We need a brushless motor for the lifting propellers of VTOL aircraft. We sell through dealers to small airframe builders, and they keep asking for one that turns a 19 to 21 inch propeller without fuss. It carries 5 kg in the hover and 145 N at peak, pulling or pushing, in either direction of rotation. Supply is a 12-cell pack, 44.4 V nominal, through the customer's own three-wire 120 A controller. I want 220 rpm/V, 1.6 N m at 40 A all day, and 4.5 N m at 108 A for 30 s, which is 5,094 W off a fresh pack. Rate it in 25 °C air, but it must also start at -20 °C. The aircraft people want IP35.

It bolts to four M4 screws on a 36 mm circle. Propellers either bolt on with four M3 screws on a 20 mm circle round a 10 mm pilot, or have a 10 mm bore, are 10.5 to 23.5 mm thick, and go on with an M8 nut. Stay inside 90 mm diameter and 70 mm length, not counting leads and propeller fittings. Weight is 535 g without those fittings and the plugs. Give it 150 mm leads with 6 mm bullet plugs. A dealer must be able to take the rotor off to get at the bearings.

We'll build 1,500 a year. Factory cost should stay near 200 dollars, so that it can sell at about 400. We have CNC mills and lathes, grinding, a laser, presses up to 25 t, a winding bench, printers and a small moulding machine. Outside we can get castings, forgings, extrusions, gears, magnets, circuit boards, heat treatment and all the usual coatings.

# The design

**1. What the propeller asks of the motor**

At 220 rpm/V the torque constant is 9.55 / 220 = 0.043 N m/A. So 108 A gives about 4.7 N m before losses, and 40 A gives 1.7. Both torque targets are reachable, with little to spare. The hover load is 5 × 9.81 = 49 N along the shaft, and the peak is 145 N either way. Mass is the hard target, so it settles most of the layout.

**2. The rotor goes outside**

- An inrunner at the 90 mm limit, with a 2 mm housing and 12 mm of teeth and yoke, has a 62 mm bore. Torque goes with diameter squared times length, so it needs 15 × (72/62)² = 20 mm of core where a 72 mm outrunner needs 15. Its core also lies at a larger diameter and grows from about 140 g to 230 g. That is more than the 68 g flux ring it would save.
- A 60 mm outrunner needs 21.6 mm of core. It fits the length, but core, magnets and flux ring grow by 20%, about 50 g, more than the 35 g that a smaller base and cap would save.
- A gearbox adds mass and wear, and direct drive already gives the speed.

I take a 72 mm stator, 15.05 mm long, inside an 81.1 mm bell. A larger bell would shorten the core, but base and cap grow with the diameter squared.

**3. 24 teeth, 22 poles, 12 turns**

Fourteen poles would each carry 22/14 = 1.6 times the flux, and yoke and flux ring would thicken to match. Twenty-eight poles would raise the frequency by 14/11 and the eddy loss by 1.6. With 22, the yoke is 1.75 mm and the flux ring 1.8 mm.

Each tooth has 12 turns of 1.0 mm wire, eight in the first layer and four in the second. Four teeth in series make a group, and two groups in parallel make each side of a delta. I estimate 211 rpm/V. Eleven turns would give 211 × 12/11 = 230 and less torque, so I keep twelve.

Unloaded, the motor turns at 211 × 44.4 = 9,400 rpm. The core then sees 9,400/60 × 11 = 1,723 Hz, which rules out plain steel. Sheet of 0.2 mm has a third of the eddy loss of 0.35 mm, but takes 75 sheets a core in place of 43. The cost aim decides for 0.35 mm M270-35A.

**4. Backing up the bond, and keeping torque off the shaft**

The core is bonded to a 48 mm seat on the base. A 2 × 10 mm pin, half in each part, backs up the bond: 4.5 / 0.024 = 188 N over 20 mm² is 9 MPa.

On the rotor, 22 magnets of 2.3 mm sit 0.45 mm from the stator. They are bonded in the flux ring and spaced by a comb on the cap. Torque runs from magnets to ring, cap and propeller, and never enters the shaft.

**5. Thrust both ways on three standard bearings**

Three 10 × 22 × 6 mm bearings stand against the two sides of one shoulder in the base: one at the rear, and a pair nearest the overhung propeller. A spring of 20 N/mm, compressed 2.5 mm, preloads them with 50 N. Solid shims would be upset by the aluminium, 11.5 mm of it in the base and 10.5 in the cap: 22 mm × 12e-6 × 100 K is 0.026 mm, which changes the spring's force by only 0.5 N.

- Pull passes from the cap to the shaft's collar, then to the circlip and the rear bearing: 145 + 50 = 195 N. The groove's flank has about 6 mm², so it sees about 32 MPa. A screwed retainer stands 0.15 mm behind the circlip in case it lets go.
- Push stays on the spring up to 50 N, just above hover. Beyond that a 0.2 mm gap closes and the cap bears on a thrust washer.

Only the outer rings are pressed. The 9.992 mm journal slides, so the rotor comes off. The bearings have C4 clearance, because the aluminium tube squeezes them further at -20 °C.

**6. Air through, rain off the top**

An open-spoked cap would cool well but let rain fall in. The cap is closed, with twelve ribs underneath as a centrifugal fan and two 1.6 mm slits round its rim. Air enters through 1.5 mm vents between 24 fins, and through three of the four windows in the base. Left open, the windows are 8.2 mm wide and would admit the 2.5 mm probe of IP35. So three hold a grille with 2.1 mm gaps, and in the fourth a plate closes round the leads. Its edge can't chafe them, as it stands 0.1 mm off their sleeves, which are bonded to the hub. A lip on the cap overlaps the bearing tube. The winding is protected by enamel, varnish and a 0.2 mm epoxy coat on the core.

**7. Leads that survive the peak**

Carrying the winding wires on as leads gives 4 × 0.785 = 3.1 mm² a phase. Spliced AWG 10 has 5.3 mm², so 1.7 times less heat in a closed boom. With the boom at 40 °C I expect 75 °C in them at 40 A. At 108 A a hot lead makes 52 W a metre. If it shed none, 30 s would add 52 × 30 / 18 J/K = 87 K: 162 °C, under the insulation's 200 °C. The taps run in sleeves, four of the six laced to an insulating ring below the fan. The leads leave through one taped window, sideways, in front of the mounting face.

**8. Two ways to fit a propeller**

Bolt-on propellers use the cap's face. Others use a removable adapter with a 9.95 mm seat and an M8 stud. At 8 N m the nut clamps with 8 / (0.2 × 0.008) = 5 kN. Friction alone holds 5,000 × 0.15 × 0.0095 = 7 N m, and serrations in the flange add grip in both directions.

**9. How each piece is made**

- Base, cap and adapter: 7075-T6 bar, turned, then milled. Base and cap are anodised. At 1,500 a year a casting die pays back slowly, and the seats would still need turning.
- Laminations: progressive die, one sheet a stroke.
- Flux ring: S235 tube, turned and painted. End ring: 6061-T6 tube, turned and milled.
- Shaft: 420 stainless, turned, hardened and ground.
- Retainer, thrust washer and propeller washer: turned.
- End insulator, window grilles and lead plate: laser-cut phenolic laminate.
- Coils: wound on the coated core, varnished and baked.
- Bought: bearings, magnets, spring, pin, shim, circlip, screws, nut, leads, splices, sleeves and plugs.

**10. Assembly and service**

1. Bond the sheets, coat the core, and bond on the end insulator. Wind, lace, test at 500 V, varnish and bake. Splice the leads.
2. Press the bearings into the base, tape the window, bond in the grilles and lead plate, set the pin, and bond the stator on while feeding the leads through. Tie the leads.
3. Press the shaft into the cap. Add flux ring, magnets with alternating poles, and end ring. Balance with putty.
4. Stand the bell on its nose, then drop in spring and thrust washer. Lower the fixed part in with a guide, because the magnets pull.
5. Hold the spring down and fit shim, circlip, retainer and screw. Add adapter, washer, nut and plugs.

For service, a dealer unbolts the motor, takes out screw, retainer, circlip and shim from the rear, and draws the bell off. The winding and leads stay untouched.

**11. Check against the brief**

- Diameter 90 mm: met, 81.1. Length 70 mm: met, 60.0 over the pilot.
- Mass 535 g: missed. I estimate 562 g without leads, fittings and plugs. The leads' copper adds 3 × 150 × 5.3 × 0.0089 = 21 g, so it is at least 583 g, 9% over. Section 2's other layouts weigh more, and the longer core that the torque needs adds up to 25 g, 7% of the 360 g in core, magnets, flux ring and winding. So I ask the buyer: may it be 73 g heavier, 14% over?
- 220 rpm/V: estimated at 211, 4% low; to be tested. The longer core brings it to about 211 / 1.07 = 197, 10% low. Raising it costs torque, so I ask the buyer whether 197 will do.
- 1.6 and 4.5 N m: estimated at 1.65 and 4.55 cold. Warm magnets weaken, so both are missed when hot. Running at 40 A all day is to be tested; I expect about 92 °C. Magnets lose about 0.11% per kelvin, so 10 K of warming already uses up the peak's margin. At 92 °C, some 70 K warmer, they would leave 1.65 × 0.923 = 1.52 and 4.55 × 0.923 = 4.2 N m. Core and magnets must be about 7% longer; the hot test sets the length.
- 5,094 W for 30 s: to be tested. Copper loss is 108² × 0.019 = 222 W cold. After lasting duty I expect about 186 °C in the copper, under the enamel's 220 °C but over the varnish's 180 °C for some seconds. That class stands for some 20,000 hours, and 10 K more roughly halves them, so 6 K over for seconds costs only seconds of life. The varnish, the core's epoxy coat of the same class and the phenolic insulator still need proving at that peak. Phenolic laminate is commonly rated near 120 °C, so unless it passes, the insulator must become silicone-glass. Hotter air adds degree for degree.
- 5 kg hover and 145 N, pull and push: met as static loads. The rear bearing's 195 N stays under a quarter of its static rating, 0.25 × 1,270 = 318 N. A hard push shifts the rotor 0.2 mm. Bearing life with the propeller's side loads is to be tested.
- IP35: met on the 3, since the grilles' 2.1 mm gaps, the widest way in, stop a 2.5 mm probe. Their bars take 2 of the windows' 8.2 mm, a quarter of the opening, and the lead plate closes most of the fourth window, so the heat tests need them in place. My 92 and 186 °C assume open windows, so both may come out higher. Water jets are to be tested.
- Start at -20 °C: to be tested. Clearance should remain in the bearings.
- 19 to 21 inch propellers: whether each size reaches 145 N within 4.5 N m, and at the longer core's lower speed, is to be tested.
- Three-wire 120 A controller: met, with three leads, no sensor and 108 A at peak.
- Mounting screws: met, four M4 on 36 mm.
- Propeller fittings: met. Four M3 on 20 mm surround a 9.97 mm pilot. The adapter's seat is 10 mm long, under the thinnest hub's 10.5, and flange, thickest hub, washer and nut take 7 + 23.5 + 4 + 9.2 = 43.7 of its 45 mm.
- Leads and plugs: met, 150 mm from the base, with 6 mm plugs.
- Either direction of rotation: fan ribs and serrations work both ways, and the nut is self-locking. Its hold under hard braking is to be tested.
- Rotor removable: met. The bearings are also held by retaining compound, so changing them takes heat and a puller.
- 200 dollars: not costed; that takes prices for the bought parts and times for the machining. Thicker core sheet, standard bearings and bar stock without casting dies serve it.

**12. Open points**

The model that follows still has the shorter core and magnets.

- Holding up release: the length of core and magnets, which the hot test sets, the other tests in section 11, and the costing.
- Needed from the buyer before the core is sized: answers on mass and rpm/V.

design.py (build123d, millimetres) builds the pieces and their assembly, and ends with product, the parts list, where each made piece names the folder of its shop programs. Its other words: bodies: what moves as one, the first standing still; joins: how the copies of a body hold; joints: a tree, each at 0 in the pose drawn; flexible: thin and springy; cables: drawn only; order: each copy with the way it comes from, and how far; show: about six seconds of the product at work; stands: false if it is held, hung or bolted down; mounted: what a wall, door or bench holds; part_of: the larger machine; in_place: wound, tied or threaded where it sits; carries: the load of its use; yearly: how many are made in a year; spec: the ratings, loads, sizes and flows of such a product; drives: what moves each axis; tools: tool points with their payload. Part 1 of 2:

FILE: design.py
"""Brushless outrunner for VTOL aircraft: 24 teeth, 22 poles, nominally 220 rpm/V, 81.1 x 57.5 mm.

Each piece is built with the shaft along z, pointing from the mounting face to the propeller.
A name that ends in _AT is a distance from the mounting face.
"""
from math import asin, atan, cos, degrees, radians, sin, sqrt, tan

from build123d import *


BELL_D, BODY_L = 81.1, 57.5
EDGE = 0.3  # broken edges and small lead-ins
LEAD_IN = 0.5
DRILL_POINT = 140

# Ball bearings 6900ZZ C4 (ISO 15)
SHAFT_D, BEARING_D, BEARING_W = 10, 22, 6
INNER_RING_D, SHIELD_D, CRIMP_D, CRIMP_NOTCHES = 13.8, 19, 17.9, 13
BALL_PCD, BALL_D, RACE_D = 16, 3.175, 3.25
BEARING_SEAT_D = BEARING_D - 0.02  # N7: of the 14 to 29 um of C4 it takes 6, and 9 at -20 C
JOURNAL_D = SHAFT_D - 0.008  # g5: the bell slides out by hand
BEARING_WAY_D = BEARING_D + 0.1  # the rear bearing slides down to its seat
REAR_BEARING_AT = 12
FRONT_BEARING_AT = 29.5  # first of the pair at the propeller end

ARMS, CROSS_D, ARM_W, HUB_D = 4, 44, 9, 26
CROSS_H = 6.5
ARM_TIP_R, ARM_ROOT_R, CROSS_CHAMFER = 3, 3.5, 0.4
MOUNT_PCD, MOUNT_M, MOUNT_PITCH, MOUNT_SINK_D = 36, 4, 0.7, 4.7
MOUNT_THREAD_L, MOUNT_DRILL_L = 8, 10.5
WINDOW_D, WINDOW_R = 42.4, 4
WINDOW_FROM = degrees(asin((ARM_W / 2 + WINDOW_R) / (WINDOW_D / 2 - WINDOW_R)))  # where its outer arc begins
WINDOW_ARC = 360 / ARMS - 2 * WINDOW_FROM
WINDOW_CORNER_ARC = 65  # its broken edge runs so far round each corner, short of the arm
# Base: finned disc
DISC_D, FINS, FIN_T, FIN_BEVEL, FIN_BLEND = 79.2, 24, 1.1, 1.8, 1
FIN_H, FLOOR_T = 3, 1.2
POCKET_D, POCKET_R = 45.6, 2.2
VENT_PCDS, VENT_W, VENT_MARGIN = (55.4, 67.6), 1.5, 0.1
FLOOR_AT = CROSS_H + FIN_H
DISC_AT = FLOOR_AT + FLOOR_T
# Base: stator seat on four spokes round the bearing tube
SEAT_D, SEAT_SHOULDER_D, SEAT_WALL, SEAT_AT, SEAT_END_AT = 48, 50, 1.3, 16.5, 30.5
SPOKE_W, SPOKE_R, SPOKE_AT = 3, 3.5, 13
DUCT_D = SEAT_D - 2 * SEAT_WALL
TUBE_D, TUBE_SHOULDER_D = 25.6, 20
TUBE_END_AT = FRONT_BEARING_AT + 2 * BEARING_W
# Screens against a 2.5 mm probe, on the ledges where the windows widen into the ducts
SCREEN_T, SCREEN_PLAY, GRILLE_BAR = 1, 0.1, 1
GRILLE_GAP = (WINDOW_D - HUB_D - 4 * GRILLE_BAR) / 6  # two bars leave three gaps, the first next to the hub

# Stator core, 72 x 15, of bonded electrical steel sheets (EN 10106)
TEETH, STATOR_D, SHEET_T, SHEETS = 24, 72, 0.35, 43
CORE_BORE = SEAT_D + 0.1  # bond line
TOOTH_W, TOOTH_ROOT, TOOTH_END, SHOE_W, SLOT_R = 3.4, 25.8, 35.1, 7, 0.2
PIN_D, PIN_L, NOTCH_D = 2, 10, 2.1  # round key, ISO 2338
STACK_L = SHEETS * SHEET_T
STACK_AT = SEAT_AT
# Ground insulation, tested at 500 V: epoxy in the slots and on both ends of the stack
COAT_T, COAT_MASK_D = 0.2, SEAT_SHOULDER_D + 0.4

# Winding: AaAa bBbB CcCc aAaA BbBb cCcC. Six groups of four coils close a ring that is tapped U V W U V W:
# a delta with two groups in parallel in each phase and 48 turns in series. Copper fills 44 % of the bare slot.
# By calculation, cold: 211 rpm/V, 19 milliohm between two plugs, 1.65 N m at 40 A and 4.55 N m at 108 A.
WIRE_D, ENAMEL_D, WIRE_PITCH = 1, 1.07, 1.1  # 220 C class; the wire is drawn without its enamel
WIRE_BEND, LAYER_RISE = 1.5, 0.8
INNER_TURNS, OUTER_TURNS, GROUPS = 8, 4, 6  # the second layer lies where the slot is wide
GROUP = TEETH // GROUPS
COIL_ROOT = (TOOTH_ROOT + TOOTH_END - (INNER_TURNS - 1) * WIRE_PITCH) / 2
INNER_SIDE = TOOTH_W / 2 + COAT_T + ENAMEL_D / 2
OUTER_SIDE = INNER_SIDE + sqrt(ENAMEL_D ** 2 - (WIRE_PITCH / 2) ** 2)
TAIL_X, TAP_R, TAP_AT = 23.6, 24.1, 34.1  # the ends of two groups meet over the yoke in a tap

# Magnets and flux ring
POLES, AIR_GAP, MAGNET_T, MAGNET_W, MAGNET_L = 22, 0.45, 2.3, 8.5, 15
RING_BORE = STATOR_D + 2 * (AIR_GAP + MAGNET_T)
SPIGOT_D, SPIGOT_BORE = RING_BORE + 0.09, 75  # pressed and bonded into the flux ring
MAGNET_PLAY = 0.15  # in length and width; the magnets are ground within 0.05

# End ring at the open end of the bell
END_RING_AT, LANDS, LAND_W, SCALLOP_DEPTH, SCALLOP_R = 11.5, 12, 5, 0.5, 3.5
END_RING_L = 3
RING_AT = END_RING_AT + END_RING_L

# Bearing preload. A wave spring in the cap presses the front pair, and through shaft and circlip
# the rear bearing, toward the shoulder between them with 50 N. A pulling propeller adds its thrust to the rear bearing;
# a pushing one closes PUSH_GAP, and the cap then bears on the thrust washer.
SPRING_D, SPRING_BORE, SPRING_FREE_L, SPRING_L, SPRING_POCKET_D = 14.5, 11, 5, 2.5, 15
THRUST_D, THRUST_T, THRUST_NOSE_D, THRUST_NOSE_L, PUSH_GAP = 18, 1, 12.5, 0.2, 0.2

# Rotor cap, measured from the shoulder that the flux ring bears on
CAP_AT = 34
CAP_H = BODY_L - CAP_AT
CAP_SPIGOT_L = CAP_AT - STACK_AT - MAGNET_L
COMB_L, COMB_GAP = 2, MAGNET_W + MAGNET_PLAY
FAN_RIBS, FAN_RIB_T, FAN_R = 12, 1.2, 3.5
FAN_EYE_D, FAN_D = 33, SPIGOT_BORE - 0.4
FAN_FROM, FAN_TO = 5.8, 12
SLITS, SLIT_W, SLIT_PITCH, SLIT_ROOT_D = 2, 1.6, 2.6, 72
ROOF_T, ROOF_RISE, ROOF_CHAMFER = 1.3, 0.5, 0.6
RIM_D, BAND_L = 78.2, 2  # only the band next to the flux ring has the bell's full diameter
NOSE_D, NOSE_BLEND = 28, 5
LIP_D = TUBE_D + 1  # rain lip round the bearing tube
LIP_TO = TUBE_END_AT + THRUST_T + PUSH_GAP - CAP_AT
SPRING_TO = TUBE_END_AT + THRUST_T + SPRING_L - CAP_AT
CAP_BORE = 10.5  # the journal passes through without touching
PROP_PCD, PROP_HOLES, PROP_M, PROP_PITCH = 20, 4, 3, 0.5  # propeller face, 4 x M3 on PCD 20
PROP_THREAD_L, PROP_DRILL_L, PROP_SINK_D = 8, 10, 3.4
PUTTY_ARC, PUTTY_T, PUTTY_L = 10, 0.7, 3
RING_L = CAP_AT - RING_AT

# Shaft end: shim, circlip JIS B 2804 10 x 1, retainer, screw DIN 7984 M5 x 10
SLIP_BORE = SHAFT_D + 0.1
SHIM_D, SHIM_T = 15, 0.5  # picked from 0.3 to 1.0 to set PUSH_GAP
CLIP_T, GROOVE_D, GROOVE_W = 1, 9.6, 1.1
CLIP_D, CLIP_OFFSET, CLIP_GAP = 12.4, 0.3, 2.2
LUG_W, LUG_REACH, EYE_D, EYE_Y = 2, 7.8, 1.2, 6.4
CLIP_AT = REAR_BEARING_AT - SHIM_T - CLIP_T
RETAINER_D, RETAINER_AT, RETAINER_HOLE, RETAINER_SINK_D = 12.5, 4, 5.5, 8.7
END_M, END_PITCH, END_SCREW_L, END_HEAD_D, END_HEAD_H, END_KEY = 5, 0.8, 10, 8.5, 3.5, 3
RETAINER_L = CLIP_AT - RETAINER_AT - 0.15  # it seats on the shaft's end, not on the circlip

# Shaft
GROOVE_FROM = 1.5
SHAFT_AT = CLIP_AT - GROOVE_FROM
END_THREAD_L, END_DRILL_L = 11, 14
COLLAR_D, COLLAR_T, COLLAR_SINK_D, COLLAR_SINK = 12.5, 1.8, 13, 2
PILOT_D, PILOT_L = SHAFT_D - 0.03, 2.5
COLLAR_FROM = BODY_L - COLLAR_SINK - SHAFT_AT
SHAFT_L = BODY_L + PILOT_L - SHAFT_AT
PRESS_D, PRESS_LEAD = CAP_BORE + 0.035, 1  # seat of the cap, behind a lead-in of 15 degrees
PRESS_FROM = CAP_AT + SPRING_TO - LEAD_IN - SHAFT_AT
HOLLOW_D, HOLLOW_L = 5, 32

# Propeller adapter for hubs of 10 mm bore, 10.5 to 23.5 thick, with an M8 nut
# The nut is tightened to 8 N m: 5 kN on the hub, 137 MPa in the thread, which runs out on a full shank.
FLANGE_T, SOCKET_L = 7, 3
PROP_SEAT_D, PROP_SEAT_L, PROP_SEAT_EDGE = 9.95, 10, 0.2
STUD_M, STUD_PITCH, STUD_L, STUD_RUN_OUT, STUD_ROOT_R = 8, 1.25, 28, 2.5, 0.5
SCREW_L, SCREW_HEAD_D, SCREW_HEAD_H, SCREW_KEY = 10, 5.5, 3, 2.5  # ISO 4762 M3 x 10
SCREW_HOLE, SCREW_SINK_D, SCREW_SINK = 3.4, 6, 3.3
GRIP_ANGLES, GRIP_FROM, GRIP_DEPTH = (30, 45, 60), 9.5, 0.4  # vee serrations between two screws
WASHER_T, WASHER_BORE, WASHER_RIM_T, WASHER_TOP_D = 4, 8.2, 2, 17
WASHER_SINK_D = STUD_M + 2 * STUD_ROOT_R
NUT_AF, NUT_HEX_H, NUT_H, NUT_COLLAR_D = 13, 6.8, 9.2, 12.2  # ISO 7040 M8
STUD_FROM = FLANGE_T + PROP_SEAT_L
ADAPTER_L = STUD_FROM + STUD_L

# Phase connections. The two wires of each tap run in one silicone-glass sleeve (200 C) to their lead's splice.
# The sleeves lie side by side in two lanes, laced to the tongues of the end insulator.
PAIR_D, INNER_LANE, TIE_D, TIE_BEND = 2.5, 15, 0.8, 0.6
OUTER_LANE = INNER_LANE + PAIR_D
INSULATOR_T, INSULATOR_AT = 1, STACK_AT + STACK_L + COAT_T
LANE_AT = INSULATOR_AT + INSULATOR_T + PAIR_D / 2
DOUBLE_LACING, SINGLE_LACING = 60, 110  # degrees to each side of the leads
LACING_R = INNER_LANE - (PAIR_D + TIE_D) / 2
TONGUE_W, TONGUE_R, LACING_HOLE = 5, LACING_R + TIE_BEND, 1.5

# Leads, AWG 10, 150 long from the base, with 6 mm bullet plugs
LEADS, LEAD_D, LEAD_L, LEAD_ANGLE, LEAD_FAN = 3, 3.6, 150, 45, 20.5
SPLICE_D, SPLICE_BORE, SPLICE_L = 4.9, 4.5, 8
SLEEVE_D, SLEEVE_BORE, SLEEVE_L, SLEEVE_AT = 5.6, 4.94, 12, SPOKE_AT
SPLICE_AT = SLEEVE_AT + (SLEEVE_L - SPLICE_L) / 2
LEAD_R = (HUB_D + SLEEVE_D) / 2
LEAD_BEND, LEAD_REACH, LEAD_LIFT = 3 * LEAD_D, 41, 1.2
BENCH_X = 60
GUARD_T, GUARD_L, GUARD_LAP = 0.8, 6, 1
GUARD_H = LEAD_D + 2 * GUARD_T
GUARD_AT = CROSS_H - GUARD_H / 2
TIE_W = (LEADS - 1) * LEAD_D + GUARD_H + TIE_D
TIE_X = sqrt(VENT_PCDS[1] ** 2 - TIE_W ** 2) / 2
LINER_T, SHRINK_T = 0.25, 0.4
PLUG_D, PLUG_L, CUP_D, CUP_L, PLUG_PITCH = 6, 11, 7, 9, 10
PLUG_SLIT_W, PLUG_SLIT_L, PLUG_NECK = 0.5, 9, 3

ON_FLOOR = (Align.CENTER, Align.CENTER, Align.MIN)
HANGING = (Align.CENTER, Align.CENTER, Align.MAX)


# ---------------------------------------------------------------- sketches

def half_section(*corners):
    """The section of a turned piece, from corners (diameter, z) or (diameter, z, blend radius)."""
    with BuildSketch(Plane.XZ) as section:
        with BuildLine():
            Polyline(*[(d / 2, z) for d, z, *_ in corners], close=True)
        make_face()
        for d, z, *blend in corners:
            if blend:
                fillet(section.vertices().sort_by_distance((d / 2, z))[0], *blend)
    return section.sketch


def bay(inner_d, outer_d, ribs, rib_t, inner_r, outer_r=0):
    """The room between the radial rib on the x axis and the next one."""
    with BuildSketch() as room:
        Circle(outer_d / 2)
        Circle(inner_d / 2, mode=Mode.SUBTRACT)
        with Locations((0, rib_t / 2)):
            Rectangle(2 * outer_d, outer_d, align=(Align.CENTER, Align.MIN), mode=Mode.INTERSECT)
        with Locations(Rot(0, 0, 360 / ribs) * Pos(0, -rib_t / 2)):
            Rectangle(2 * outer_d, outer_d, align=(Align.CENTER, Align.MAX), mode=Mode.INTERSECT)
        fillet(room.vertices().sort_by_distance((0, 0))[:2], inner_r)
        if outer_r:
            fillet(room.vertices().sort_by_distance((0, 0))[-2:], outer_r)
    return room.sketch


def cross_outline():
    with BuildSketch() as cross:
        Rectangle(2 * CROSS_D, ARM_W)
        Rectangle(ARM_W, 2 * CROSS_D)
        Circle(CROSS_D / 2, mode=Mode.INTERSECT)
        Circle(HUB_D / 2)
        for end, radius in ((slice(2 * ARMS), ARM_ROOT_R), (slice(-2 * ARMS, None), ARM_TIP_R)):
            flanks = cross.vertices().filter_by(lambda v: min(abs(v.X), abs(v.Y)) > ARM_W / 4)
            fillet(flanks.sort_by_distance((0, 0))[end], radius)
    return cross.sketch


def window_outline():
    return bay(HUB_D, WINDOW_D, ARMS, ARM_W, ARM_ROOT_R, WINDOW_R)


def duct_outline():
    return bay(HUB_D, DUCT_D, ARMS, SPOKE_W, SPOKE_R, SPOKE_R)


def screen_outline():
    return bay(HUB_D + 2 * GRILLE_GAP, DUCT_D - 2 * SCREEN_PLAY, ARMS, SPOKE_W + 2 * SCREEN_PLAY, GRILLE_BAR, SPOKE_R)


def fin_pocket_outline():
    return bay(POCKET_D, DISC_D + 10, FINS, FIN_T, POCKET_R)


def fan_pocket_outline():
    return bay(FAN_EYE_D, FAN_D, FAN_RIBS, FAN_RIB_T, FAN_R, FAN_R)


def vent_angles(pcd):
    """Where the centre line of a vent begins and ends between two fins."""
    start = degrees(asin((FIN_T + 2 * VENT_MARGIN + VENT_W) / pcd))
    return start, 360 / FINS - start


def scallop_path():
    """Radius, first and last angle of the centre line of the relief between two lands of the end ring."""
    rim, centre = BELL_D / 2, BELL_D / 2 - SCALLOP_DEPTH + SCALLOP_R
    run_out = 2 * asin(sqrt((SCALLOP_R ** 2 - (centre - rim) ** 2) / (4 * rim * centre)))
    start = degrees(asin(LAND_W / BELL_D) + run_out)
    return centre, start, 360 / LANDS - start


def slot_corners(coat=0):
    """Corners of the winding slot between the tooth on the x axis and the next one, open to the outside."""
    pitch = radians(360 / TEETH)
    root, end, side, shoe = TOOTH_ROOT + coat, TOOTH_END - coat, TOOTH_W / 2 + coat, SHOE_W / 2 + coat
    flank = [(STATOR_D / 2 + 0.5, shoe), (end, shoe), (end, side), (root, side)]
    facing = [(x * cos(pitch) + y * sin(pitch), x * sin(pitch) - y * cos(pitch)) for x, y in flank]
    return [*facing, (root, root * tan(pitch / 2)), *reversed(flank)]


def core_outline(coat=0):
    with BuildSketch() as slot:
        Polygon(*slot_corners(coat), align=None)
        fillet(slot.vertices().sort_by_distance((0, 0))[:2], SLOT_R)
    with BuildSketch() as core:
        Circle(STATOR_D / 2)
        Circle(CORE_BORE / 2, mode=Mode.SUBTRACT)
        with PolarLocations(0, TEETH):
            add(slot.sketch, mode=Mode.SUBTRACT)
        with Locations((SEAT_D / 2, 0)):
            Circle(NOTCH_D / 2, mode=Mode.SUBTRACT)
    return core.sketch


def tooth_angle(tooth):
    return tooth * 360 / TEETH


def coil_runs(hand):
    """Where the wire runs down and up the flanks of a tooth along x: outward in the first layer, and back in the second."""
    first = [(COIL_ROOT + k * WIRE_PITCH, INNER_SIDE) for k in range(INNER_TURNS)]
    second = [(first[-1][0] - (k + 0.5) * WIRE_PITCH, OUTER_SIDE) for k in range(OUTER_TURNS)]
    runs = [Vector(x, flank * hand * side) for x, side in first + second for flank in (-1, 1)]
    runs[2 * INNER_TURNS] = Vector(first[-1][0], -hand * (INNER_SIDE + WIRE_PITCH))  # it climbs against the shoe
    return runs


def end_turns(hand):
    """Start, heading and end of each half circle from run to run. The layers cross at the propeller end."""
    runs, climb = coil_runs(hand), 2 * INNER_TURNS - 1
    for k, (start, end) in enumerate(zip(runs, runs[1:])):
        level = Vector(0, 0, STACK_L + COAT_T + LAYER_RISE * (k >= climb) if k % 2 else -COAT_T)
        yield start + level, level.normalized(), end + level


def link_bends(*corners):
    """Start, heading and end of the bend at each inner corner of a tail or crossover."""
    for before, corner, after in zip(corners, corners[1:], corners[2:]):
        heading, onward = (corner - before).normalized(), (after - corner).normalized()
        setback = WIRE_BEND * tan(radians(heading.get_angle(onward) / 2))
        yield corner - heading * setback, heading, corner + onward * setback


def group_wire(hand):
    """Start, bends and end of one wire from tap to tap, round four teeth in alternating directions."""
    low, high = Vector(0, 0, TAP_AT - STACK_AT), Vector(0, 0, STACK_L + COAT_T + LAYER_RISE + OUTER_SIDE)
    start = low + (TAIL_X, -INNER_SIDE)
    link, bends = [start], []
    for tooth in range(GROUP):
        runs, angle = coil_runs(hand), tooth_angle(tooth)
        way_in, way_out = [runs[0] + low, runs[0]], [runs[-1], runs[-1] + high]
        if hand < 0:  # a reversed coil is entered and left across its tooth
            way_in.insert(0, low + (COIL_ROOT - 1.5 * WIRE_PITCH, -INNER_SIDE))
            way_out.append(high + (runs[-1].X - WIRE_PITCH, OUTER_SIDE))
        bends += link_bends(*link, *[corner.rotate(Axis.Z, angle) for corner in way_in])
        bends += [[v.rotate(Axis.Z, angle) for v in bend] for bend in end_turns(hand)]
        link, hand = [corner.rotate(Axis.Z, angle) for corner in way_out], -hand
    end = (low + (TAIL_X, INNER_SIDE)).rotate(Axis.Z, angle)
    return start, [*bends, *link_bends(*link, end)], end


def coil_group(hand):
    first, bends, last = group_wire(hand)
    with BuildPart() as group:
        with BuildLine() as wire:
            here = first
            for start, heading, end in bends:
                Line(here, start)
                TangentArc(start, end, tangent=heading)
                here = end
            Line(here, last)
        with BuildSketch(Plane(first, z_dir=(1, 0, 0))):
            Circle(WIRE_D / 2)
        sweep(path=wire.wire())
    return group.part


def cord_loop(width, height, crown_r):
    """A tied loop that stands on the origin in the yz plane: tight round its anchor below, round over what it holds."""
    with BuildPart() as cord:
        with BuildSketch(Plane.YZ, mode=Mode.PRIVATE) as loop:
            Rectangle(width, height, align=(Align.CENTER, Align.MIN))
            fillet(loop.vertices().group_by(Axis.Y)[0], TIE_BEND)
            fillet(loop.vertices().group_by(Axis.Y)[-1], crown_r)
        with BuildSketch(Plane.XZ):
            Circle(TIE_D / 2)
        sweep(path=loop.sketch.wire())
    return cord.part


def point_l(d):
    """Length of a drill's point."""
    return d / 2 / tan(radians(DRILL_POINT / 2))


def tapped_hole(m, pitch, thread_l, drill_l, sink_d):
    """What drill, countersink and tap take out, from z = 0 upward."""
    core = m - pitch
    with BuildPart() as hole:
        revolve(half_section((0, 0), (sink_d, 0), (m, (sink_d - m) / 2), (m, thread_l), (core, thread_l),
                             (core, drill_l), (0, drill_l + point_l(core))), Axis.Z)
    return hole.part


def bush(outer_d, bore, length, edge=0):
    with BuildPart() as ring:
        with BuildSketch():
            Circle(outer_d / 2)
            Circle(bore / 2, mode=Mode.SUBTRACT)
        extrude(amount=length)
        if edge:
            chamfer(ring.edges().filter_by(GeomType.CIRCLE), edge)
    return ring.part


def socket_screw(m, length, head_d, head_h, key):
    floor = 0.35 * head_h
    with BuildPart() as screw:
        Cylinder(head_d / 2, head_h, align=ON_FLOOR)
        Cylinder(m / 2, length, align=HANGING)
        rims = screw.edges().filter_by(GeomType.CIRCLE).sort_by(Axis.Z)
        chamfer([rims[0], rims[-1]], EDGE)
        with BuildSketch(Plane.XY.offset(head_h)):
            RegularPolygon(key / 2, 6, major_radius=False)
        extrude(amount=floor - head_h, mode=Mode.SUBTRACT)
        revolve(half_section((0, floor), (0.95 * key, floor), (0, floor - point_l(key))), Axis.Z, mode=Mode.SUBTRACT)
    return screw.part


# ---------------------------------------------------------------- fixed link

def fin_top():
    """The edge of a fin, from the cross to the rim."""
    return [(0, CROSS_H), (DISC_D - 2 * FIN_BEVEL, CROSS_H, FIN_BLEND), (DISC_D, FLOOR_AT)]


def window_bevel(d):
    return half_section((d + 2 * EDGE, CROSS_H), (d - 2 * EDGE, CROSS_H + 2 * EDGE), (d - 2 * EDGE, CROSS_H))


def make_base():
    with BuildPart() as base:
        # cross mount
        extrude(cross_outline(), CROSS_H)
        chamfer(base.edges().group_by(Axis.Z)[0], CROSS_CHAMFER)
        # disc, stator seat and bearing tube
        revolve(half_section(
            *fin_top(), (DISC_D, DISC_AT),
            (SEAT_SHOULDER_D, DISC_AT), (SEAT_SHOULDER_D, SEAT_AT), (SEAT_D, SEAT_AT),
            (SEAT_D, SEAT_END_AT - LEAD_IN), (SEAT_D - 2 * LEAD_IN, SEAT_END_AT), (TUBE_D, SEAT_END_AT),
            (TUBE_D, TUBE_END_AT - EDGE), (TUBE_D - 2 * EDGE, TUBE_END_AT), (0, TUBE_END_AT)), Axis.Z)
        # bearing seats on both sides of one shoulder
        revolve(half_section(
            (0, 0), (BEARING_WAY_D + 2 * EDGE, 0), (BEARING_WAY_D, EDGE), (BEARING_WAY_D, REAR_BEARING_AT - EDGE),
            (BEARING_SEAT_D, REAR_BEARING_AT), (BEARING_SEAT_D, REAR_BEARING_AT + BEARING_W),
            (TUBE_SHOULDER_D, REAR_BEARING_AT + BEARING_W), (TUBE_SHOULDER_D, FRONT_BEARING_AT),
            (BEARING_SEAT_D, FRONT_BEARING_AT), (BEARING_SEAT_D, TUBE_END_AT - EDGE), (BEARING_SEAT_D + 2 * EDGE, TUBE_END_AT),
            (0, TUBE_END_AT)), Axis.Z, mode=Mode.SUBTRACT)
        # windows
        with BuildSketch(Plane.XY.offset(CROSS_H)):
            with PolarLocations(0, ARMS):
                add(window_outline())
        extrude(amount=SPOKE_AT - CROSS_H, mode=Mode.SUBTRACT)
        # their outer edges are broken for the leads
        for place in PolarLocations(0, ARMS, WINDOW_FROM):
            revolve(place * window_bevel(WINDOW_D), Axis.Z, WINDOW_ARC, mode=Mode.SUBTRACT)
            for angle, start in ((0, -WINDOW_CORNER_ARC), (WINDOW_ARC, 0)):
                corner = place * Rot(0, 0, angle) * Pos(WINDOW_D / 2 - WINDOW_R, 0) * Rot(0, 0, start)
                revolve(corner * window_bevel(2 * WINDOW_R), corner.z_axis, WINDOW_CORNER_ARC, mode=Mode.SUBTRACT)
        # air ducts between the spokes
        with BuildSketch(Plane.XY.offset(SPOKE_AT)):
            with PolarLocations(0, ARMS):
                add(duct_outline())
        extrude(amount=SEAT_END_AT - SPOKE_AT, mode=Mode.SUBTRACT)
        # pockets between the fins
        with BuildSketch(Plane.XY.offset(CROSS_H)):
            with PolarLocations(0, FINS):
                add(fin_pocket_outline())
        extrude(amount=FIN_H, mode=Mode.SUBTRACT)
        # two rings of vents
        with BuildSketch(Plane.XY.offset(FLOOR_AT)):
            for pcd in VENT_PCDS:
                start, end = vent_angles(pcd)
                with PolarLocations(0, FINS):
                    SlotArc(Edge.make_circle(pcd / 2, start_angle=start, end_angle=end), VENT_W)
        extrude(amount=FLOOR_T, mode=Mode.SUBTRACT)
        # mounting threads
        with PolarLocations(MOUNT_PCD / 2, ARMS):
            add(tapped_hole(MOUNT_M, MOUNT_PITCH, MOUNT_THREAD_L, MOUNT_DRILL_L, MOUNT_SINK_D), mode=Mode.SUBTRACT)
        # groove for the stator pin
        with Locations((SEAT_D / 2, 0, SEAT_END_AT)):
            Cylinder(NOTCH_D / 2, PIN_L, align=HANGING, mode=Mode.SUBTRACT)
    return base.part


def make_lamination():
    with BuildPart() as lamination:
        extrude(core_outline(), SHEET_T)
    return lamination.part


def make_core_coat():
    """Epoxy powder, fused on the bonded stack. Bore, pole faces and the ring that meets the base's shoulder are masked."""
    with BuildPart() as coat:
        with BuildSketch(Plane.XY.offset(-COAT_T)):
            add(core_outline(COAT_T))
        extrude(amount=STACK_L + 2 * COAT_T)
        extrude(core_outline(), STACK_L, mode=Mode.SUBTRACT)
        Cylinder(COAT_MASK_D / 2, COAT_T, align=HANGING, mode=Mode.SUBTRACT)
    return coat.part


def make_end_insulator():
    """Covers the yoke and the seat's end under the taps; its tongues carry the phase sleeves clear of the spokes."""
    with BuildPart() as insulator:
        with BuildSketch():
            Circle(TOOTH_ROOT)
            Circle(DUCT_D / 2, mode=Mode.SUBTRACT)
            for lanes, angle in enumerate((SINGLE_LACING, DOUBLE_LACING), 1):
                with Locations(Rot(0, 0, angle), Rot(0, 0, -angle)):
                    with Locations((TONGUE_R, 0)):
                        RectangleRounded(SEAT_D / 2 - TONGUE_R, TONGUE_W, LEAD_IN, align=(Align.MIN, Align.CENTER))
                    with Locations((LACING_R + lanes * PAIR_D + TIE_D, 0)):
                        Circle(LACING_HOLE / 2, mode=Mode.SUBTRACT)
        extrude(amount=INSULATOR_T)
    return insulator.part


def make_coil():
    """AaAa, CcCc or BbBb."""
    return coil_group(1)


def make_reversed_coil():
    """bBbB, aAaA or cCcC."""
    return coil_group(-1)


def make_single_lacing():
    return cord_loop(PAIR_D + TIE_D, INSULATOR_T + PAIR_D + TIE_D, (PAIR_D + TIE_BEND) / 2)


def make_double_lacing():
    return cord_loop(2 * PAIR_D + TIE_D, INSULATOR_T + PAIR_D + TIE_D, (PAIR_D + TIE_D) / 2)


def make_stator_pin():
    with BuildPart() as pin:
        Cylinder(PIN_D / 2, PIN_L, align=ON_FLOOR)
        chamfer(pin.edges().filter_by(GeomType.CIRCLE), PIN_D / 10)
    return pin.part


def make_bearing_outer_ring():
    """With the balls, and two shields crimped in at the rim."""
    with BuildPart() as ring:
        Cylinder(BEARING_D / 2, BEARING_W, align=ON_FLOOR)
        chamfer(ring.edges().filter_by(GeomType.CIRCLE), EDGE)
        Cylinder(INNER_RING_D / 2 + 0.05, BEARING_W, align=ON_FLOOR, mode=Mode.SUBTRACT)
        with Locations((0, 0, BEARING_W / 2)):
            Torus(BALL_PCD / 2, BALL_D / 2)
        for face in (Plane.XY, Plane((0, 0, BEARING_W), x_dir=(1, 0, 0), z_dir=(0, 0, -1))):
            with BuildSketch(face):
                Circle(SHIELD_D / 2)
            extrude(amount=EDGE, mode=Mode.SUBTRACT)
            with BuildSketch(face):
                Circle((CRIMP_D + EDGE) / 2)
                Circle((CRIMP_D - EDGE) / 2, mode=Mode.SUBTRACT)
                with PolarLocations(CRIMP_D / 2, CRIMP_NOTCHES):
                    Rectangle(1.5 * EDGE, EDGE, align=(Align.MIN, Align.CENTER))
            extrude(amount=2 * EDGE, mode=Mode.SUBTRACT)
    return ring.part


def make_bearing_inner_ring():
    with BuildPart() as ring:
        add(bush(INNER_RING_D, SHAFT_D, BEARING_W, EDGE / 2))
        with Locations((0, 0, BEARING_W / 2)):
            Torus(BALL_PCD / 2, RACE_D / 2, mode=Mode.SUBTRACT)
    return ring.part


def make_lead_splice():
    """The four stripped wires of a phase and the strands of its lead overlap in it, and are soldered."""
    return bush(SPLICE_D, SPLICE_BORE, SPLICE_L)


def make_lead_sleeve():
    """Drawn over a splice, and bonded to the hub inside a duct."""
    return bush(SLEEVE_D, SLEEVE_BORE, SLEEVE_L)


def make_window_liner():
    """A strip of tape round the window that the leads pass, which keeps them off its wall and edge."""
    with BuildPart() as liner:
        with BuildSketch():
            add(window_outline())
            offset(amount=-LINER_T, mode=Mode.SUBTRACT)
        extrude(amount=SPOKE_AT - CROSS_H)
    return liner.part


def make_window_grille():
    with BuildPart() as grille:
        with BuildSketch():
            add(screen_outline())
        extrude(amount=SCREEN_T)
        with BuildSketch():
            for k in (1, 2):
                radius = HUB_D / 2 + k * (GRILLE_GAP + GRILLE_BAR) + GRILLE_GAP / 2
                start = degrees(asin((ARM_W + GRILLE_GAP) / (2 * radius)))
                SlotArc(Edge.make_circle(radius, start_angle=start, end_angle=360 / ARMS - start), GRILLE_GAP)
        extrude(amount=SCREEN_T, mode=Mode.SUBTRACT)
    return grille.part


def make_lead_plate():
    """Closes the window that the leads pass, round their three sleeves."""
    with BuildPart() as plate:
        with BuildSketch():
            add(screen_outline())
        extrude(amount=SCREEN_T)
        with BuildSketch():
            SlotArc(Edge.make_circle(LEAD_R, start_angle=LEAD_ANGLE - LEAD_FAN, end_angle=LEAD_ANGLE + LEAD_FAN),
                    SLEEVE_D + 2 * SCREEN_PLAY)
        extrude(amount=SCREEN_T, mode=Mode.SUBTRACT)
    return plate.part


def make_lead_guard():
    """Stretched over the three leads where the tie draws them onto a fin."""
    with BuildPart() as guard:
        with BuildSketch(Plane.YZ):
            SlotCenterToCenter((LEADS - 1) * LEAD_D, GUARD_H)
            SlotCenterToCenter((LEADS - 1) * LEAD_D, LEAD_D, mode=Mode.SUBTRACT)
        extrude(amount=GUARD_L)
    return guard.part


def make_lead_tie():
    """A loop of cord over the leads, through two vents and round a fin."""
    return cord_loop(TIE_W, GUARD_H + FIN_H + FLOOR_T + TIE_D, (GUARD_H + TIE_D) / 2)


def make_bullet_plug():
    with BuildPart() as plug:
        revolve(half_section((LEAD_D, 0), (CUP_D, 0), (CUP_D, CUP_L), (PLUG_D, CUP_L), (PLUG_D, CUP_L + PLUG_L, 1),
                             (LEAD_D, CUP_L + PLUG_L), (LEAD_D, CUP_L), (0, CUP_L), (0, CUP_L / 2), (LEAD_D, CUP_L / 2)), Axis.Z)
        # slits between the four spring fingers
        with Locations((0, 0, CUP_L + PLUG_L)):
            Box(CUP_D, PLUG_SLIT_W, PLUG_SLIT_L, align=HANGING, mode=Mode.SUBTRACT)
            Box(PLUG_SLIT_W, CUP_D, PLUG_SLIT_L, align=HANGING, mode=Mode.SUBTRACT)
    return plug.part


def make_plug_sleeve():
    """Shrunk over the solder cup and the end of its lead."""
    inside = [(LEAD_D, -2 * PLUG_NECK), (LEAD_D, -PLUG_NECK), (CUP_D + 0.04, 0), (CUP_D + 0.04, CUP_L)]
    with BuildPart() as sleeve:
        revolve(half_section(*inside, *[(d + 2 * SHRINK_T, z) for d, z in reversed(inside)]), Axis.Z)
    return sleeve.part


# ---------------------------------------------------------------- turning link

def cap_roof():
    """The cap's outside, from the propeller face down to the rim."""
    eaves = FAN_TO + ROOF_T
    return [(NOSE_D - 2 * LEAD_IN, CAP_H), (NOSE_D, CAP_H - LEAD_IN), (NOSE_D, eaves + ROOF_RISE, NOSE_BLEND),
            (RIM_D - 2 * ROOF_CHAMFER, eaves), (RIM_D, eaves - ROOF_CHAMFER)]


def make_rotor_cap():
    tips = -CAP_SPIGOT_L - COMB_L
    with BuildPart() as cap:
        revolve(half_section(
            *cap_roof(), (RIM_D, BAND_L), (BELL_D, BAND_L), (BELL_D, EDGE), (BELL_D - 2 * EDGE, 0),
            (SPIGOT_D, 0), (SPIGOT_D, tips + EDGE), (SPIGOT_D - 2 * EDGE, tips), (SPIGOT_BORE, tips),
            (SPIGOT_BORE, FAN_FROM), (LIP_D, FAN_FROM), (LIP_D, LIP_TO),
            (SPRING_POCKET_D + 2 * EDGE, LIP_TO), (SPRING_POCKET_D, LIP_TO + EDGE), (SPRING_POCKET_D, SPRING_TO),
            (CAP_BORE, SPRING_TO), (CAP_BORE, CAP_H - COLLAR_SINK - EDGE), (CAP_BORE + 2 * EDGE, CAP_H - COLLAR_SINK),
            (COLLAR_SINK_D, CAP_H - COLLAR_SINK), (COLLAR_SINK_D, CAP_H - EDGE), (COLLAR_SINK_D + 2 * EDGE, CAP_H)), Axis.Z)
        # outlet slits, which break into the fan
        with BuildSketch(Plane.XZ):
            with Locations(*[(SLIT_ROOT_D / 2, FAN_TO - k * SLIT_PITCH) for k in range(SLITS)]):
                Rectangle(BELL_D - SLIT_ROOT_D, SLIT_W, align=(Align.MIN, Align.MAX))
        revolve(axis=Axis.Z, mode=Mode.SUBTRACT)
        # centrifugal fan
        with BuildSketch(Plane.XY.offset(FAN_FROM)):
            with PolarLocations(0, FAN_RIBS):
                add(fan_pocket_outline())
        extrude(amount=FAN_TO - FAN_FROM, mode=Mode.SUBTRACT)
        # comb that spaces the magnets and takes their torque
        with BuildSketch(Plane.XY.offset(tips)):
            with PolarLocations(SPIGOT_BORE / 2, POLES):
                Rectangle(2 * MAGNET_T, COMB_GAP)
        extrude(amount=COMB_L, mode=Mode.SUBTRACT)
        # propeller threads
        with Locations(Pos(0, 0, CAP_H) * Rot(180, 0, 0)):
            with PolarLocations(PROP_PCD / 2, PROP_HOLES):
                add(tapped_hole(PROP_M, PROP_PITCH, PROP_THREAD_L, PROP_DRILL_L, PROP_SINK_D), mode=Mode.SUBTRACT)
    return cap.part


def make_flux_ring():
    return bush(BELL_D, RING_BORE, RING_L, EDGE)


def make_magnet():
    with BuildPart() as magnet:
        with BuildSketch():
            with Locations((-RING_BORE / 2, 0)):
                Circle(RING_BORE / 2)
                Circle(RING_BORE / 2 - MAGNET_T, mode=Mode.SUBTRACT)
            Rectangle(4 * MAGNET_T, MAGNET_W, mode=Mode.INTERSECT)
        extrude(amount=MAGNET_L)
    return magnet.part


def make_end_ring():
    length = STACK_AT - MAGNET_PLAY - END_RING_AT
    radius, start, end = scallop_path()
    with BuildPart() as ring:
        revolve(half_section((SPIGOT_BORE, EDGE), (SPIGOT_BORE + 2 * EDGE, 0), (BELL_D, 0), (BELL_D, END_RING_L),
                             (SPIGOT_D, END_RING_L), (SPIGOT_D, length - EDGE), (SPIGOT_D - 2 * EDGE, length),
                             (SPIGOT_BORE, length)), Axis.Z)
        # reliefs between the lands
        with BuildSketch():
            with PolarLocations(0, LANDS):
                SlotArc(Edge.make_circle(radius, start_angle=start, end_angle=end), 2 * SCALLOP_R)
        extrude(amount=END_RING_L, mode=Mode.SUBTRACT)
    return ring.part


def make_balance_putty():
    with BuildPart() as putty:
        inside = SPIGOT_BORE - 2 * PUTTY_T
        revolve(half_section((SPIGOT_BORE, 0), (SPIGOT_BORE, PUTTY_L), (inside, PUTTY_L - PUTTY_T), (inside, PUTTY_T)),
                Axis.Z, PUTTY_ARC)
    return putty.part


def make_shaft():
    collar_to = COLLAR_FROM + COLLAR_T
    with BuildPart() as shaft:
        revolve(half_section(
            (0, 0), (JOURNAL_D - 2 * EDGE, 0), (JOURNAL_D, EDGE), (JOURNAL_D, PRESS_FROM - PRESS_LEAD), (PRESS_D, PRESS_FROM),
            (PRESS_D, COLLAR_FROM), (COLLAR_D, COLLAR_FROM), (COLLAR_D, collar_to), (PILOT_D, collar_to),
            (PILOT_D, SHAFT_L - LEAD_IN), (PILOT_D - 2 * LEAD_IN, SHAFT_L), (HOLLOW_D + 2 * EDGE, SHAFT_L),
            (HOLLOW_D, SHAFT_L - EDGE), (HOLLOW_D, SHAFT_L - HOLLOW_L), (0, SHAFT_L - HOLLOW_L - point_l(HOLLOW_D))), Axis.Z)
        # circlip groove, DIN 471
        with Locations((0, 0, GROOVE_FROM)):
            add(bush(COLLAR_D, GROOVE_D, GROOVE_W), mode=Mode.SUBTRACT)
        add(tapped_hole(END_M, END_PITCH, END_THREAD_L, END_DRILL_L, END_M + 2 * EDGE), mode=Mode.SUBTRACT)
    return shaft.part


def make_thrust_washer():
    """Its nose touches only the inner ring; its flange seats the spring and stops the cap."""
    with BuildPart() as washer:
        revolve(half_section((SLIP_BORE, 0), (THRUST_NOSE_D, 0), (THRUST_NOSE_D + 4 * THRUST_NOSE_L, THRUST_NOSE_L),
                             (THRUST_D, THRUST_NOSE_L), (THRUST_D, THRUST_T), (SLIP_BORE, THRUST_T)), Axis.Z)
    return washer.part


def make_wave_spring():
    return bush(SPRING_D, SPRING_BORE, SPRING_L)  # the room that it takes as fitted


def make_shim():
    return bush(SHIM_D, SLIP_BORE, SHIM_T)


def make_circlip():
    with BuildPart() as clip:
        with BuildSketch():
            Circle(LUG_REACH)
            Rectangle(CLIP_GAP + 2 * LUG_W, CLIP_D, align=(Align.CENTER, Align.MAX), mode=Mode.INTERSECT)
            with Locations((0, CLIP_OFFSET)):
                Circle(CLIP_D / 2)
            Circle(GROOVE_D / 2, mode=Mode.SUBTRACT)
            Rectangle(CLIP_GAP, CLIP_D, align=(Align.CENTER, Align.MAX), mode=Mode.SUBTRACT)
            with Locations((0, -EYE_Y)):
                with GridLocations(CLIP_GAP + LUG_W, 0, 2, 1):
                    Circle(EYE_D / 2, mode=Mode.SUBTRACT)
        extrude(amount=CLIP_T)
    return clip.part


def make_retainer():
    """Clamped to the shaft's end; its skirt catches the bell if the circlip lets go."""
    seat = SHAFT_AT - RETAINER_AT
    with BuildPart() as retainer:
        revolve(half_section((RETAINER_SINK_D, 0), (RETAINER_D - 2 * EDGE, 0), (RETAINER_D, EDGE), (RETAINER_D, RETAINER_L),
                             (SLIP_BORE + EDGE, RETAINER_L), (SLIP_BORE, RETAINER_L - EDGE / 2), (SLIP_BORE, seat),
                             (RETAINER_HOLE, seat), (RETAINER_HOLE, END_HEAD_H), (RETAINER_SINK_D, END_HEAD_H)), Axis.Z)
    return retainer.part


def make_shaft_screw():
    return socket_screw(END_M, END_SCREW_L, END_HEAD_D, END_HEAD_H, END_KEY)


def make_propeller_adapter():
    with BuildPart() as adapter:
        revolve(half_section(
            (0, SOCKET_L), (SHAFT_D, SOCKET_L), (SHAFT_D, EDGE), (SHAFT_D + 2 * EDGE, 0), (NOSE_D - 2 * EDGE, 0),
            (NOSE_D, EDGE), (NOSE_D, FLANGE_T - EDGE), (NOSE_D - 2 * EDGE, FLANGE_T), (PROP_SEAT_D, FLANGE_T, LEAD_IN),
            (PROP_SEAT_D, STUD_FROM - PROP_SEAT_EDGE), (PROP_SEAT_D - 2 * PROP_SEAT_EDGE, STUD_FROM),
            (STUD_M, STUD_FROM, STUD_ROOT_R), (STUD_M, ADAPTER_L - 1), (STUD_M - 2, ADAPTER_L), (0, ADAPTER_L)), Axis.Z)
        with Locations((0, 0, FLANGE_T)):
            with PolarLocations(PROP_PCD / 2, PROP_HOLES):
                CounterBoreHole(SCREW_HOLE / 2, SCREW_SINK_D / 2, SCREW_SINK, FLANGE_T)
        # serrations that bite into the propeller's hub
        for angle in GRIP_ANGLES:
            with Locations((0, 0, FLANGE_T)):
                with PolarLocations(GRIP_FROM, PROP_HOLES, angle):
                    Box(NOSE_D / 2, GRIP_DEPTH * sqrt(2), GRIP_DEPTH * sqrt(2), rotation=(45, 0, 0),
                        align=(Align.MIN, Align.CENTER, Align.CENTER), mode=Mode.SUBTRACT)
                    Cone(0, GRIP_DEPTH, GRIP_DEPTH, align=HANGING, mode=Mode.SUBTRACT)
    return adapter.part


def make_adapter_screw():
    return socket_screw(PROP_M, SCREW_L, SCREW_HEAD_D, SCREW_HEAD_H, SCREW_KEY)


def make_propeller_washer():
    with BuildPart() as washer:
        revolve(half_section((WASHER_SINK_D, 0), (NOSE_D, 0), (NOSE_D, WASHER_RIM_T), (WASHER_TOP_D, WASHER_T),
                             (WASHER_BORE + 2 * EDGE, WASHER_T), (WASHER_BORE, WASHER_T - EDGE),
                             (WASHER_BORE, (WASHER_SINK_D - WASHER_BORE) / 2)), Axis.Z)
    return washer.part


def make_propeller_nut():
    with BuildPart() as nut:
        with BuildSketch():
            RegularPolygon(NUT_AF / 2, 6, major_radius=False)
        extrude(amount=NUT_H)
        revolve(half_section((STUD_M, 0), (NUT_AF - 0.1, 0), (NUT_AF + 3, 1), (NUT_AF + 3, NUT_HEX_H - 1),
                             (NUT_AF - 0.1, NUT_HEX_H), (NUT_COLLAR_D, NUT_HEX_H), (NUT_COLLAR_D, NUT_H, 1), (STUD_M, NUT_H)),
                Axis.Z, mode=Mode.INTERSECT)
    return nut.part


# ---------------------------------------------------------------- places and wiring

AXIS_H = BELL_D / 2 + 2
MOTOR = Pos(0, 0, AXIS_H) * Rot(-90, 0, 0)
FRONT, REAR, RIGHT, LEFT = [0, 1, 0], [0, -1, 0], [1, 0, 0], [-1, 0, 0]


def at(z, angle=0, radius=0):
    """A place at z from the mounting face, turned about the shaft."""
    return MOTOR * Rot(0, 0, angle) * Pos(radius, 0, z)


def waypoint(point, heading):
    """A point of a wire, given as (outward, sideways, axial) in the duct of the leads."""
    frame = Plane(at(0, LEAD_ANGLE))
    way = frame.from_local_coords(heading) - frame.origin
    return ["stator", list(frame.from_local_coords(point)), list(way.normalized())]


def waypoints(curve, step=3):
    """Points along a curve, short of its end."""
    count = max(round(curve.length / step), 1)
    return [waypoint(curve @ (k / count), curve % (k / count)) for k in range(count)]


def around(radius, angle, z=0):
    return Vector(radius, 0, z).rotate(Axis.Z, angle)


def splice_angle(lead):
    return (lead - 1) * LEAD_FAN


BACK, OUTWARD = Vector(0, 0, -1), Vector(1, 0, 0)
PHASES = "VWU"  # of the three leads, as they lie
# The six taps: first tooth of the group that follows, phase, lane (none beside the duct), and the side of the splice
# that the sleeve enters, in degrees. Then its arch into the duct: run-up, the point that it swings toward, drop.
TAPS = [
    (6, "U", None, 180, 4, (15, 9, 33), 5),
    (10, "V", OUTER_LANE, 180, 8, (18, 9, 38), 13),
    (14, "W", INNER_LANE, 135, 5, (14, 6, 35), 6),
    (-6, "U", INNER_LANE, 0, 7, (22, -2, 37), 8),
    (-2, "V", OUTER_LANE, 0, 3, (16, -12, 34), 7),
    (2, "W", None, -45, 5, (16, -3, 32), 4),
]


def sleeved_pair(tooth, phase, lane, side, run_up, swing, drop):
    """From a tap inward to its lane, the short way round through the lacings, and down the duct into its splice."""
    angle, points = tooth_angle(tooth - 0.5) - LEAD_ANGLE, []
    here, heading = around(TAP_R, angle, TAP_AT), around(-1, angle)
    if lane:
        hand = 1 if angle > 0 else -1
        joins, leaves = angle - hand * degrees(atan((TAP_R ** 2 - lane ** 2) / (2 * lane * TAP_R))), hand * DOUBLE_LACING
        run = Edge.make_three_point_arc(*[around(lane, a, LANE_AT) for a in (joins, (joins + leaves) / 2, leaves)])
        points = waypoints(Edge.make_tangent_arc(here, heading, run @ 0)) + waypoints(run)
        here, heading = run @ 1, run % 1
    mouth = around(LEAD_R, splice_angle(PHASES.index(phase)), SLEEVE_AT + SLEEVE_L) + around(PAIR_D / 2, side)
    arch = Edge.make_bezier(here, here + heading * run_up, swing, mouth - BACK * drop, mouth)
    return [*points, *waypoints(arch), waypoint(mouth, BACK), waypoint((mouth.X, mouth.Y, SPLICE_AT + SPLICE_L), BACK)]


def landing(lead):
    spread = (1 - lead) * PLUG_PITCH
    return Vector(BENCH_X + spread / 2, CROSS_H + spread, LEAD_D / 2)


def plug_place(lead):
    down = landing(lead)
    used = LEAD_REACH - LEAD_R + (down - at(CROSS_H, LEAD_ANGLE, LEAD_REACH).position).length
    return Pos(down.X + LEAD_L - used - CUP_L / 2, down.Y, CUP_D / 2 + SHRINK_T) * Rot(0, 90, 0)


def sleeved_lead(lead):
    """Out of the window, over the fins below the mounting face, under the tie, and sideways, clear of bell and propeller."""
    splice = around(LEAD_R, splice_angle(lead), GUARD_AT - LEAD_LIFT + LEAD_BEND)
    top = splice + (Vector(HUB_D / 2, 0, splice.Z) - splice).normalized() * (SPLICE_BORE - LEAD_D) / 2
    tied = Vector(TIE_X - GUARD_LAP + GUARD_L / 2, (lead - 1) * LEAD_D, GUARD_AT)
    heading = Vector(tied.X - top.X, tied.Y - top.Y).normalized()
    bend = Edge.make_tangent_arc(top, BACK, top + (BACK + heading) * LEAD_BEND)
    neck, cup = [(plug_place(lead) * Pos(0, 0, z)).position for z in (-2 * PLUG_NECK, CUP_L / 2)]
    return [waypoint((top.X, top.Y, SPLICE_AT + SPLICE_L), BACK), *waypoints(bend), waypoint(bend @ 1, heading),
            waypoint(tied, OUTWARD), waypoint((LEAD_REACH, tied.Y, tied.Z), OUTWARD),
            *[["stator", list(point), RIGHT] for point in (landing(lead), neck, cup)]]

BEARINGS_AT = (REAR_BEARING_AT, FRONT_BEARING_AT, FRONT_BEARING_AT + BEARING_W)
FLIP, ACROSS = Rot(180, 0, 0), Rot(0, 0, 90)

if __name__ == "__main__":
    lamination, coil, reversed_coil, magnet = make_lamination(), make_coil(), make_reversed_coil(), make_magnet()
    single_lacing, double_lacing, splice, sleeve = make_single_lacing(), make_double_lacing(), make_lead_splice(), make_lead_sleeve()
    outer_ring, inner_ring, grille = make_bearing_outer_ring(), make_bearing_inner_ring(), make_window_grille()
    screw, plug, plug_sleeve = make_adapter_screw(), make_bullet_plug(), make_plug_sleeve()
    assembly = Compound(children=[
        at(0) * make_base(),  # Base-1
        *[at(STACK_AT + k * SHEET_T) * lamination for k in range(SHEETS)],  # Lamination
        at(STACK_AT) * make_core_coat(),  # Core coat-1
        at(INSULATOR_AT, LEAD_ANGLE) * make_end_insulator(),  # End insulator-1
        *[at(STACK_AT, tooth_angle(tooth)) * coil for tooth, *_ in TAPS[::2]],  # Coil
        *[at(STACK_AT, tooth_angle(tooth)) * reversed_coil for tooth, *_ in TAPS[1::2]],  # Reversed coil
        *[at(INSULATOR_AT - TIE_D / 2, LEAD_ANGLE + s * SINGLE_LACING, INNER_LANE) * ACROSS * single_lacing for s in (1, -1)],  # Single lacing
        *[at(INSULATOR_AT - TIE_D / 2, LEAD_ANGLE + s * DOUBLE_LACING, INNER_LANE + PAIR_D / 2) * ACROSS * double_lacing for s in (1, -1)],  # Double lacing
        at(SEAT_END_AT - PIN_L, 0, SEAT_D / 2) * make_stator_pin(),  # Stator pin-1
        *[at(SPLICE_AT, LEAD_ANGLE + splice_angle(k), LEAD_R) * splice for k in range(LEADS)],  # Lead splice
        *[at(SLEEVE_AT, LEAD_ANGLE + splice_angle(k), LEAD_R) * sleeve for k in range(LEADS)],  # Lead sleeve
        at(CROSS_H) * make_window_liner(),  # Window liner-1
        *[at(SPOKE_AT, k * 360 / ARMS) * grille for k in range(1, ARMS)],  # Window grille
        at(SPOKE_AT) * make_lead_plate(),  # Lead plate-1
        at(GUARD_AT, LEAD_ANGLE, TIE_X - GUARD_LAP) * make_lead_guard(),  # Lead guard-1
        at(DISC_AT + TIE_D / 2, LEAD_ANGLE, TIE_X) * FLIP * make_lead_tie(),  # Lead tie-1
        *[plug_place(k) * plug for k in range(LEADS)],  # Bullet plug
        *[plug_place(k) * plug_sleeve for k in range(LEADS)],  # Plug sleeve
        *[at(z) * outer_ring for z in BEARINGS_AT],  # Bearing outer ring
        *[at(z) * inner_ring for z in BEARINGS_AT],  # Bearing inner ring
        at(TUBE_END_AT) * make_thrust_washer(),  # Thrust washer-1
        at(TUBE_END_AT + THRUST_T) * make_wave_spring(),  # Wave spring-1
        at(CAP_AT) * make_rotor_cap(),  # Rotor cap-1
        at(RING_AT) * make_flux_ring(),  # Flux ring-1
        *[at(STACK_AT, k * 360 / POLES, RING_BORE / 2) * magnet for k in range(0, POLES, 2)],  # North magnet
        *[at(STACK_AT, k * 360 / POLES, RING_BORE / 2) * magnet for k in range(1, POLES, 2)],  # South magnet
        at(END_RING_AT) * make_end_ring(),  # End ring-1
        at(CAP_AT) * make_balance_putty(),  # Balance putty-1
        at(SHAFT_AT) * make_shaft(),  # Shaft-1
        at(CLIP_AT + CLIP_T) * make_shim(),  # Shim-1
        at(CLIP_AT) * make_circlip(),  # Circlip-1
        at(RETAINER_AT) * make_retainer(),  # Retainer-1
        at(RETAINER_AT + END_HEAD_H) * FLIP * make_shaft_screw(),  # Shaft screw-1
        at(BODY_L) * make_propeller_adapter(),  # Propeller adapter-1
        *[at(BODY_L + FLANGE_T - SCREW_SINK, k * 360 / PROP_HOLES, PROP_PCD / 2) * screw for k in range(PROP_HOLES)],  # Adapter screw
        at(BODY_L + STUD_FROM) * make_propeller_washer(),  # Propeller washer-1
        at(BODY_L + STUD_FROM + WASHER_T) * make_propeller_nut(),  # Propeller nut-1
    ])


def copies(name, count):
    return [f"{name}-{k + 1}" for k in range(count)]


def tapped(m, pitch, pcd, count, z0, z1):
    spots = [place.position for place in PolarLocations(pcd / 2, count)]
    return [{"male": False, "d": m, "pitch": pitch, "from": [p.X, p.Y, z0], "to": [p.X, p.Y, z1]} for p in spots]


LAMINATIONS, COILS, REVERSED_COILS = copies("Lamination", SHEETS), copies("Coil", GROUPS // 2), copies("Reversed coil", GROUPS // 2)
LACINGS = copies("Single lacing", 2) + copies("Double lacing", 2)
SPLICES, LEAD_SLEEVES = copies("Lead splice", LEADS), copies("Lead sleeve", LEADS)
SCREENS = copies("Window grille", ARMS - 1) + ["Lead plate-1"]
NORTH, SOUTH = copies("North magnet", POLES // 2), copies("South magnet", POLES // 2)
OUTER_RINGS, INNER_RINGS = copies("Bearing outer ring", 3), copies("Bearing inner ring", 3)
SCREWS, PLUGS, PLUG_SLEEVES = copies("Adapter screw", PROP_HOLES), copies("Bullet plug", LEADS), copies("Plug sleeve", LEADS)
PEAK_THRUST, PEAK_TORQUE, IDLE_RPM = 145, 4.5, 9400
PROP_SEAT = [0, BODY_L + FLANGE_T, AXIS_H]
BLACK_ANODISED = "black anodised"
BEARING = "BEARING 6900 ZZ C4"
CORD = {"bought": "aramid lacing cord 0.8", "material": "fabric", "finish": "black rubber", "grams": 0.03}

product = {
    "name": "Brushless VTOL drone motor",
    "yearly": 1500,
    "part_of": "VTOL aircraft",
    "stands": False,
    "mounted": ["Base-1"],
    "pieces": {
        "Base": {"folder": "base", "material": "aluminium 7075-T6", "finish": BLACK_ANODISED,
                 "threads": tapped(MOUNT_M, MOUNT_PITCH, MOUNT_PCD, ARMS, 0, MOUNT_THREAD_L)},
        "Lamination": {"folder": "lamination", "material": "electrical steel M270-35A", "finish": "blackened steel"},
        "Core coat": {"bought": "epoxy resin for slot insulation, class H", "material": "resin", "finish": "#1c3a2a plastic", "grams": 3.7},
        "End insulator": {"folder": "end_insulator", "material": "phenolic laminate", "finish": "black plastic"},
        "Coil": {"folder": "coil", "material": "copper", "finish": "copper", "flexible": True},
        "Reversed coil": {"folder": "reversed_coil", "material": "copper", "finish": "copper", "flexible": True},
        "Single lacing": CORD,
        "Double lacing": CORD,
        "Stator pin": {"bought": "ISO2338 2x10"},
        "Lead splice": {"bought": "tinned copper splice ferrule 10 mm2 x 8", "material": "copper", "finish": "tin", "grams": 0.2},
        "Lead sleeve": {"bought": "silicone-glass sleeving 5 x 12, 200 C", "material": "silicone", "finish": "black rubber", "grams": 0.1},
        "Window liner": {"bought": "adhesive glass-cloth tape 0.25, class H", "material": "fabric", "finish": "black rubber", "grams": 0.1},
        "Window grille": {"folder": "window_grille", "material": "phenolic laminate", "finish": "black plastic"},
        "Lead plate": {"folder": "lead_plate", "material": "phenolic laminate", "finish": "black plastic"},
        "Lead guard": {"bought": "silicone sleeving 8 x 0.8 x 6", "material": "silicone", "finish": "black rubber", "grams": 0.15},
        "Lead tie": CORD,
        "Bullet plug": {"bought": "6 mm bullet plug, gold plated, 120 A", "material": "brass C360", "finish": "gold", "grams": 4},
        "Plug sleeve": {"bought": "adhesive-lined heat-shrink tube 9/3 x 15", "material": "TPE", "finish": "black rubber", "grams": 0.15},
        "Bearing outer ring": {"bought": BEARING, "material": "bearing steel 100Cr6", "finish": "nickel", "grams": 6.5},
        "Bearing inner ring": {"bought": BEARING, "material": "bearing steel 100Cr6", "finish": "steel", "grams": 3},
        "Wave spring": {"bought": f"crest-to-crest wave spring {SPRING_BORE} x {SPRING_D}, free length {SPRING_FREE_L}, 20 N/mm",
                        "material": "stainless spring steel 301", "finish": "stainless steel", "grams": 0.5},
        "Thrust washer": {"folder": "thrust_washer", "material": "stainless steel 303", "finish": "stainless steel"},
        "Rotor cap": {"folder": "rotor_cap", "material": "aluminium 7075-T6", "finish": BLACK_ANODISED,
                      "threads": tapped(PROP_M, PROP_PITCH, PROP_PCD, PROP_HOLES, CAP_H, CAP_H - PROP_THREAD_L)},
        "Flux ring": {"folder": "flux_ring", "material": "mild steel S235", "finish": "black paint"},
        "North magnet": {"bought": "neodymium arc magnet N42UH 180 C, 15 x 8.5 x 2.3, north inside", "finish": "nickel", "grams": 2.2},
        "South magnet": {"bought": "neodymium arc magnet N42UH 180 C, 15 x 8.5 x 2.3, south inside", "finish": "nickel", "grams": 2.2},
        "End ring": {"folder": "end_ring", "material": "aluminium 6061-T6", "finish": "aluminium"},
        "Balance putty": {"bought": "epoxy balancing compound", "material": "resin", "finish": "blue plastic", "grams": 0.03},
        "Shaft": {"folder": "shaft", "material": "stainless steel 420", "finish": "stainless steel"},
